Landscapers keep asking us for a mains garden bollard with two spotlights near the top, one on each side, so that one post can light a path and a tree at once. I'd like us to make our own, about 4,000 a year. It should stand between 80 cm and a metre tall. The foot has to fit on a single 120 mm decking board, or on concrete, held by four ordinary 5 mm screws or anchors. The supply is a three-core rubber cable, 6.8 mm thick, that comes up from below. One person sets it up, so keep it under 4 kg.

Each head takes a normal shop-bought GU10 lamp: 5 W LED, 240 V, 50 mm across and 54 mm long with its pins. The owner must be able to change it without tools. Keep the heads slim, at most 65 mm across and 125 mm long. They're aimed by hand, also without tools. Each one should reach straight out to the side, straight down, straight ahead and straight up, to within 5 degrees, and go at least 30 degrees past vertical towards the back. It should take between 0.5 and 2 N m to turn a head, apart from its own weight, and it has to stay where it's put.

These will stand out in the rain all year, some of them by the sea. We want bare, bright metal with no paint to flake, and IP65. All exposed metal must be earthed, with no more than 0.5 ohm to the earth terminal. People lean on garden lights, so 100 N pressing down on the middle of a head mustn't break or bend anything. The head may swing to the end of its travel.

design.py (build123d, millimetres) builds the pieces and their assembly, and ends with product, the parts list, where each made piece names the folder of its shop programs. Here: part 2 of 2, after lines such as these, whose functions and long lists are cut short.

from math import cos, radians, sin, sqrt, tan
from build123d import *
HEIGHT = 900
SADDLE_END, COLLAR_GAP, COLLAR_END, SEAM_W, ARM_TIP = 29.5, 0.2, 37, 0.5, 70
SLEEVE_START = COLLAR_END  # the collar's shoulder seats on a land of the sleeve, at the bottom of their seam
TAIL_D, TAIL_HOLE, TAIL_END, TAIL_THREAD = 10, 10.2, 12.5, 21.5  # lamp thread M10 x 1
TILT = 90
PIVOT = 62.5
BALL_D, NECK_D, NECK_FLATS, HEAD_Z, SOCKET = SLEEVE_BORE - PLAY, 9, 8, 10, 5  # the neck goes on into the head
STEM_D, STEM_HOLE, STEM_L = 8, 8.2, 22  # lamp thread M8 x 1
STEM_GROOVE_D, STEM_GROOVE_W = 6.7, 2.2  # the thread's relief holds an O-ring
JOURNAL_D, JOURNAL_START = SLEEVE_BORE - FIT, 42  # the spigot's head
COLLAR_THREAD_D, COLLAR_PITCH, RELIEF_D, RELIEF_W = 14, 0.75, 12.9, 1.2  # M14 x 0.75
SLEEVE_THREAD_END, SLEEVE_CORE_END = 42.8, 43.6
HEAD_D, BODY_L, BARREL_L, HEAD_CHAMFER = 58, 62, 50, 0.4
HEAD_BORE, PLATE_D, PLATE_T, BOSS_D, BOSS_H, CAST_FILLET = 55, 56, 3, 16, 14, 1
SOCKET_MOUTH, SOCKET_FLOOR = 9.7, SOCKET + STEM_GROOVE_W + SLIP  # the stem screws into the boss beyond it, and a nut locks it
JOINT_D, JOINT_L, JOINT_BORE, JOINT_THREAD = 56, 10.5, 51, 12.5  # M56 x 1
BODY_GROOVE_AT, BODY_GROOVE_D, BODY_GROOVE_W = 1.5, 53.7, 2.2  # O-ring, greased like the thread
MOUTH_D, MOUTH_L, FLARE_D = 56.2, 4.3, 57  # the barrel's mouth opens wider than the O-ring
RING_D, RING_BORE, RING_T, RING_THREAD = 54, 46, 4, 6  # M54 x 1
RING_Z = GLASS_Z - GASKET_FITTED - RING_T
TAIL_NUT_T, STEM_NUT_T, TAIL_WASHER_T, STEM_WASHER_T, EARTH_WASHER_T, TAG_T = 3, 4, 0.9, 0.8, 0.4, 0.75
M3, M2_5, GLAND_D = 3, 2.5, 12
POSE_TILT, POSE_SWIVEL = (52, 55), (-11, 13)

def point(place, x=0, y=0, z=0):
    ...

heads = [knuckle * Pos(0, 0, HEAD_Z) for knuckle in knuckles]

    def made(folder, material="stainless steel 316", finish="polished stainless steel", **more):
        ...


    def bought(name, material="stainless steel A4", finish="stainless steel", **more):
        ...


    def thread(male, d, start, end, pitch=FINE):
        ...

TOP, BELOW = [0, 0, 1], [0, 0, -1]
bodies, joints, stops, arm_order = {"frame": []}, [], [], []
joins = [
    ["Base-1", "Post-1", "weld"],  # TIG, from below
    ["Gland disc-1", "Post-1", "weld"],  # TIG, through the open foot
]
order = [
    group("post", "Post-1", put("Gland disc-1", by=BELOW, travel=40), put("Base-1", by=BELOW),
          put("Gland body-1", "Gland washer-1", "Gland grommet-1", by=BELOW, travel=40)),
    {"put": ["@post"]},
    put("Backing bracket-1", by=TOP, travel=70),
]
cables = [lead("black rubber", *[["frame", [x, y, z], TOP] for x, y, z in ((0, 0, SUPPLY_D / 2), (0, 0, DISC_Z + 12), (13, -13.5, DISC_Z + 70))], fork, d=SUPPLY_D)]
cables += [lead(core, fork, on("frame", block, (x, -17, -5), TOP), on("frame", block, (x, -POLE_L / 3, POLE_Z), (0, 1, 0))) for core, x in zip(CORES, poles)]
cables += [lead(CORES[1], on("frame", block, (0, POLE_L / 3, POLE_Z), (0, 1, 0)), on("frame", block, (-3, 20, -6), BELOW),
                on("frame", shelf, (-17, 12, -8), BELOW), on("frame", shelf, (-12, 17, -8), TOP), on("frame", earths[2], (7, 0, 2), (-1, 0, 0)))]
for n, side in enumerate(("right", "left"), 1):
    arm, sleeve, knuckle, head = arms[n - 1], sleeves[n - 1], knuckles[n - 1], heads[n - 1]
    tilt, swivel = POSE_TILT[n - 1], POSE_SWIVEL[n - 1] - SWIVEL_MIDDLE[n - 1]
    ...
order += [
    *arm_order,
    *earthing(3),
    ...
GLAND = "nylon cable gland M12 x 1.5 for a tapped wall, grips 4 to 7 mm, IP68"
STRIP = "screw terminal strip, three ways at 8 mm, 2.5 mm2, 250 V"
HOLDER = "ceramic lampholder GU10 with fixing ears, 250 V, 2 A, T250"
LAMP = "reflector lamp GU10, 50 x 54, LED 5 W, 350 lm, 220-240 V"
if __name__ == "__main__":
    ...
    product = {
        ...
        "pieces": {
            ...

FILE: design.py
            # Spigot, collar, sleeve and knuckle are of hard-drawn bar. Each face that slides is a copper alloy on stainless steel, and runs dry
            "Spigot": made("spigot", "phosphor bronze", "bronze", threads=[thread(True, TAIL_D, TAIL_END, TAIL_END + TAIL_THREAD)]),
            "Collar": made("collar", threads=[thread(True, COLLAR_THREAD_D, COLLAR_END + RELIEF_W, JOURNAL_START, COLLAR_PITCH)]),
            "Sleeve": made("sleeve", threads=[thread(False, COLLAR_THREAD_D, SLEEVE_START - PIVOT, SLEEVE_THREAD_END - PIVOT, COLLAR_PITCH)]),
            "Friction pad": made("friction_pad", finish="stainless steel"),
            "Knuckle": made("knuckle", "nickel silver", "nickel silver", threads=[thread(True, STEM_D, HEAD_Z + SOCKET + STEM_GROOVE_W, HEAD_Z + STEM_L)]),
            "Cable boot": made("cable_boot", "silicone", "black rubber"),
            "Back plate": made("back_plate", threads=[thread(False, STEM_D, SOCKET_FLOOR, BOSS_H)]),
            "Body tube": made("body_tube", threads=[thread(True, JOINT_D, BODY_L + BODY_GROOVE_AT + BODY_GROOVE_W, BODY_L + JOINT_L)]),
            "Holder bracket": made("holder_bracket", "stainless steel 304", "stainless steel"),
            "Front barrel": made("front_barrel", threads=[thread(False, JOINT_D, MOUTH_L, JOINT_THREAD), thread(False, RING_D, RING_Z, RING_Z + RING_THREAD)]),
            "Glass gasket": made("glass_gasket", "silicone", "black rubber"),
            "Glass ring": made("glass_ring", finish="stainless steel", threads=[thread(True, RING_D, 0, RING_T)]),
            "Glass": bought("toughened frosted stepped glass 51 / 44 x 5", "glass", "frosted glass", grams=23),
            "Gland body": bought(GLAND, "pa6", "light grey plastic", grams=3.3, threads=[thread(True, GLAND_D, 1, -7, 1.5)]),
            "Gland washer": bought(GLAND, "rubber EPDM", "black rubber", grams=0.1),
            "Gland grommet": bought(GLAND, "rubber EPDM", "black rubber", grams=0.4),
            "Terminal housing": bought(STRIP, "pa6", "white plastic", grams=2.6),
            "Terminal tubes": bought(STRIP, "brass", "brass", grams=4),
            "Holder body": bought(HOLDER, "ceramic", "white plastic", grams=16),
            "Holder contacts": bought(HOLDER, "copper, nickel-plated", "nickel", grams=1),
            "Lamp pins": bought(LAMP, "brass, nickel-plated", "nickel", grams=1.1),
            "Lamp body": bought(LAMP, "pbt over aluminium", "white plastic", grams=40),
            "Lamp lens": bought(LAMP, "pc", "clear", grams=3.8),
            "Disc spring": bought("disc spring 12 x 6.2 x 0.6, 0.95 high, 430 N at 0.75, stainless", "stainless spring steel 17-7 PH", flexible=True),
            "Shim": bought("shim ring DIN 988, 6 x 12 x 1, stainless", "stainless spring steel 301"),
            "Stop screw": bought("ISO4026 M4x4"),
            "Spigot nut": bought("thin panel nut M10x1, hexagon 14, 3 thick, brass", "brass", "nickel", threads=[thread(False, TAIL_D, 0, TAIL_NUT_T)]),
            "Stem nut": bought("thin panel nut M8x1, hexagon 13, 4 thick, brass", "brass", "nickel", threads=[thread(False, STEM_D, 0, STEM_NUT_T)]),
            # The washers' teeth are not drawn; thread locker holds the nuts and the stop screws, and seals the saddles' threads
            "Spigot washer": bought("toothed lock washer DIN 6797 J 10.5, stainless"),
            "Stem washer": bought("toothed lock washer DIN 6797 J 8.4, stainless"),
            "Earth washer": bought("toothed lock washer DIN 6797 A 3.2, stainless"),
            "Earth tag": bought("bare crimp ring terminal M3, 0.5-1.5 mm2", "copper, tinned", "tin"),
            "Earth screw": bought("ISO7045 M3x6"),
            "Holder screw": bought("ISO7045 M3x6"),
            "Bracket screw": bought("ISO7045 M3x6"),
            "Terminal screw": bought("ISO7045 M2.5x10"),
            "Cap screw": bought("ISO7045 M3x4"),  # holds the cap, and earths it to the post
            "Cap O-ring": bought("ORING 44x2", "silicone", "black rubber"),
            "Stem O-ring": bought("ORING 6.5x1.5", "silicone", "black rubber"),
            "Body O-ring": bought("ORING 53.5x1.5", "silicone", "black rubber"),
        },
        "bodies": bodies,
        "joins": joins,
        "joints": joints,
        "stops": stops,
        "cables": cables,
        "order": order,
        "stands": False,
        "mounted": ["Base-1"],  # by four anchors of the installer's, who feeds it through a breaker and a 30 mA RCD

        "show": [
            {"light": True, "seconds": 0.5},
            {"move": {"right tilt": -POSE_TILT[0], "left tilt": -POSE_TILT[1]}, "seconds": 1.2},
            {"move": {"right tilt": TILT - POSE_TILT[0], "left tilt": TILT - POSE_TILT[1]}, "seconds": 1.3},
            {"move": {"right swivel": -180 - POSE_SWIVEL[0], "left swivel": 180 - POSE_SWIVEL[1]}, "seconds": 1.5},
            {"move": {"right tilt": 0, "left tilt": 0, "right swivel": 0, "left swivel": 0}, "seconds": 1.5},
        ],
        "spec": {"volts": 240, "watts": 10, "ip": 65, "size": [None, None, HEIGHT], "grams": 3240,
                 "loads": [{"on": "Body tube-1", "newtons": 100, "way": BELOW, "at": point(heads[0], z=(BODY_L + BARREL_L) / 2)}]},  # a hand on the head
    }
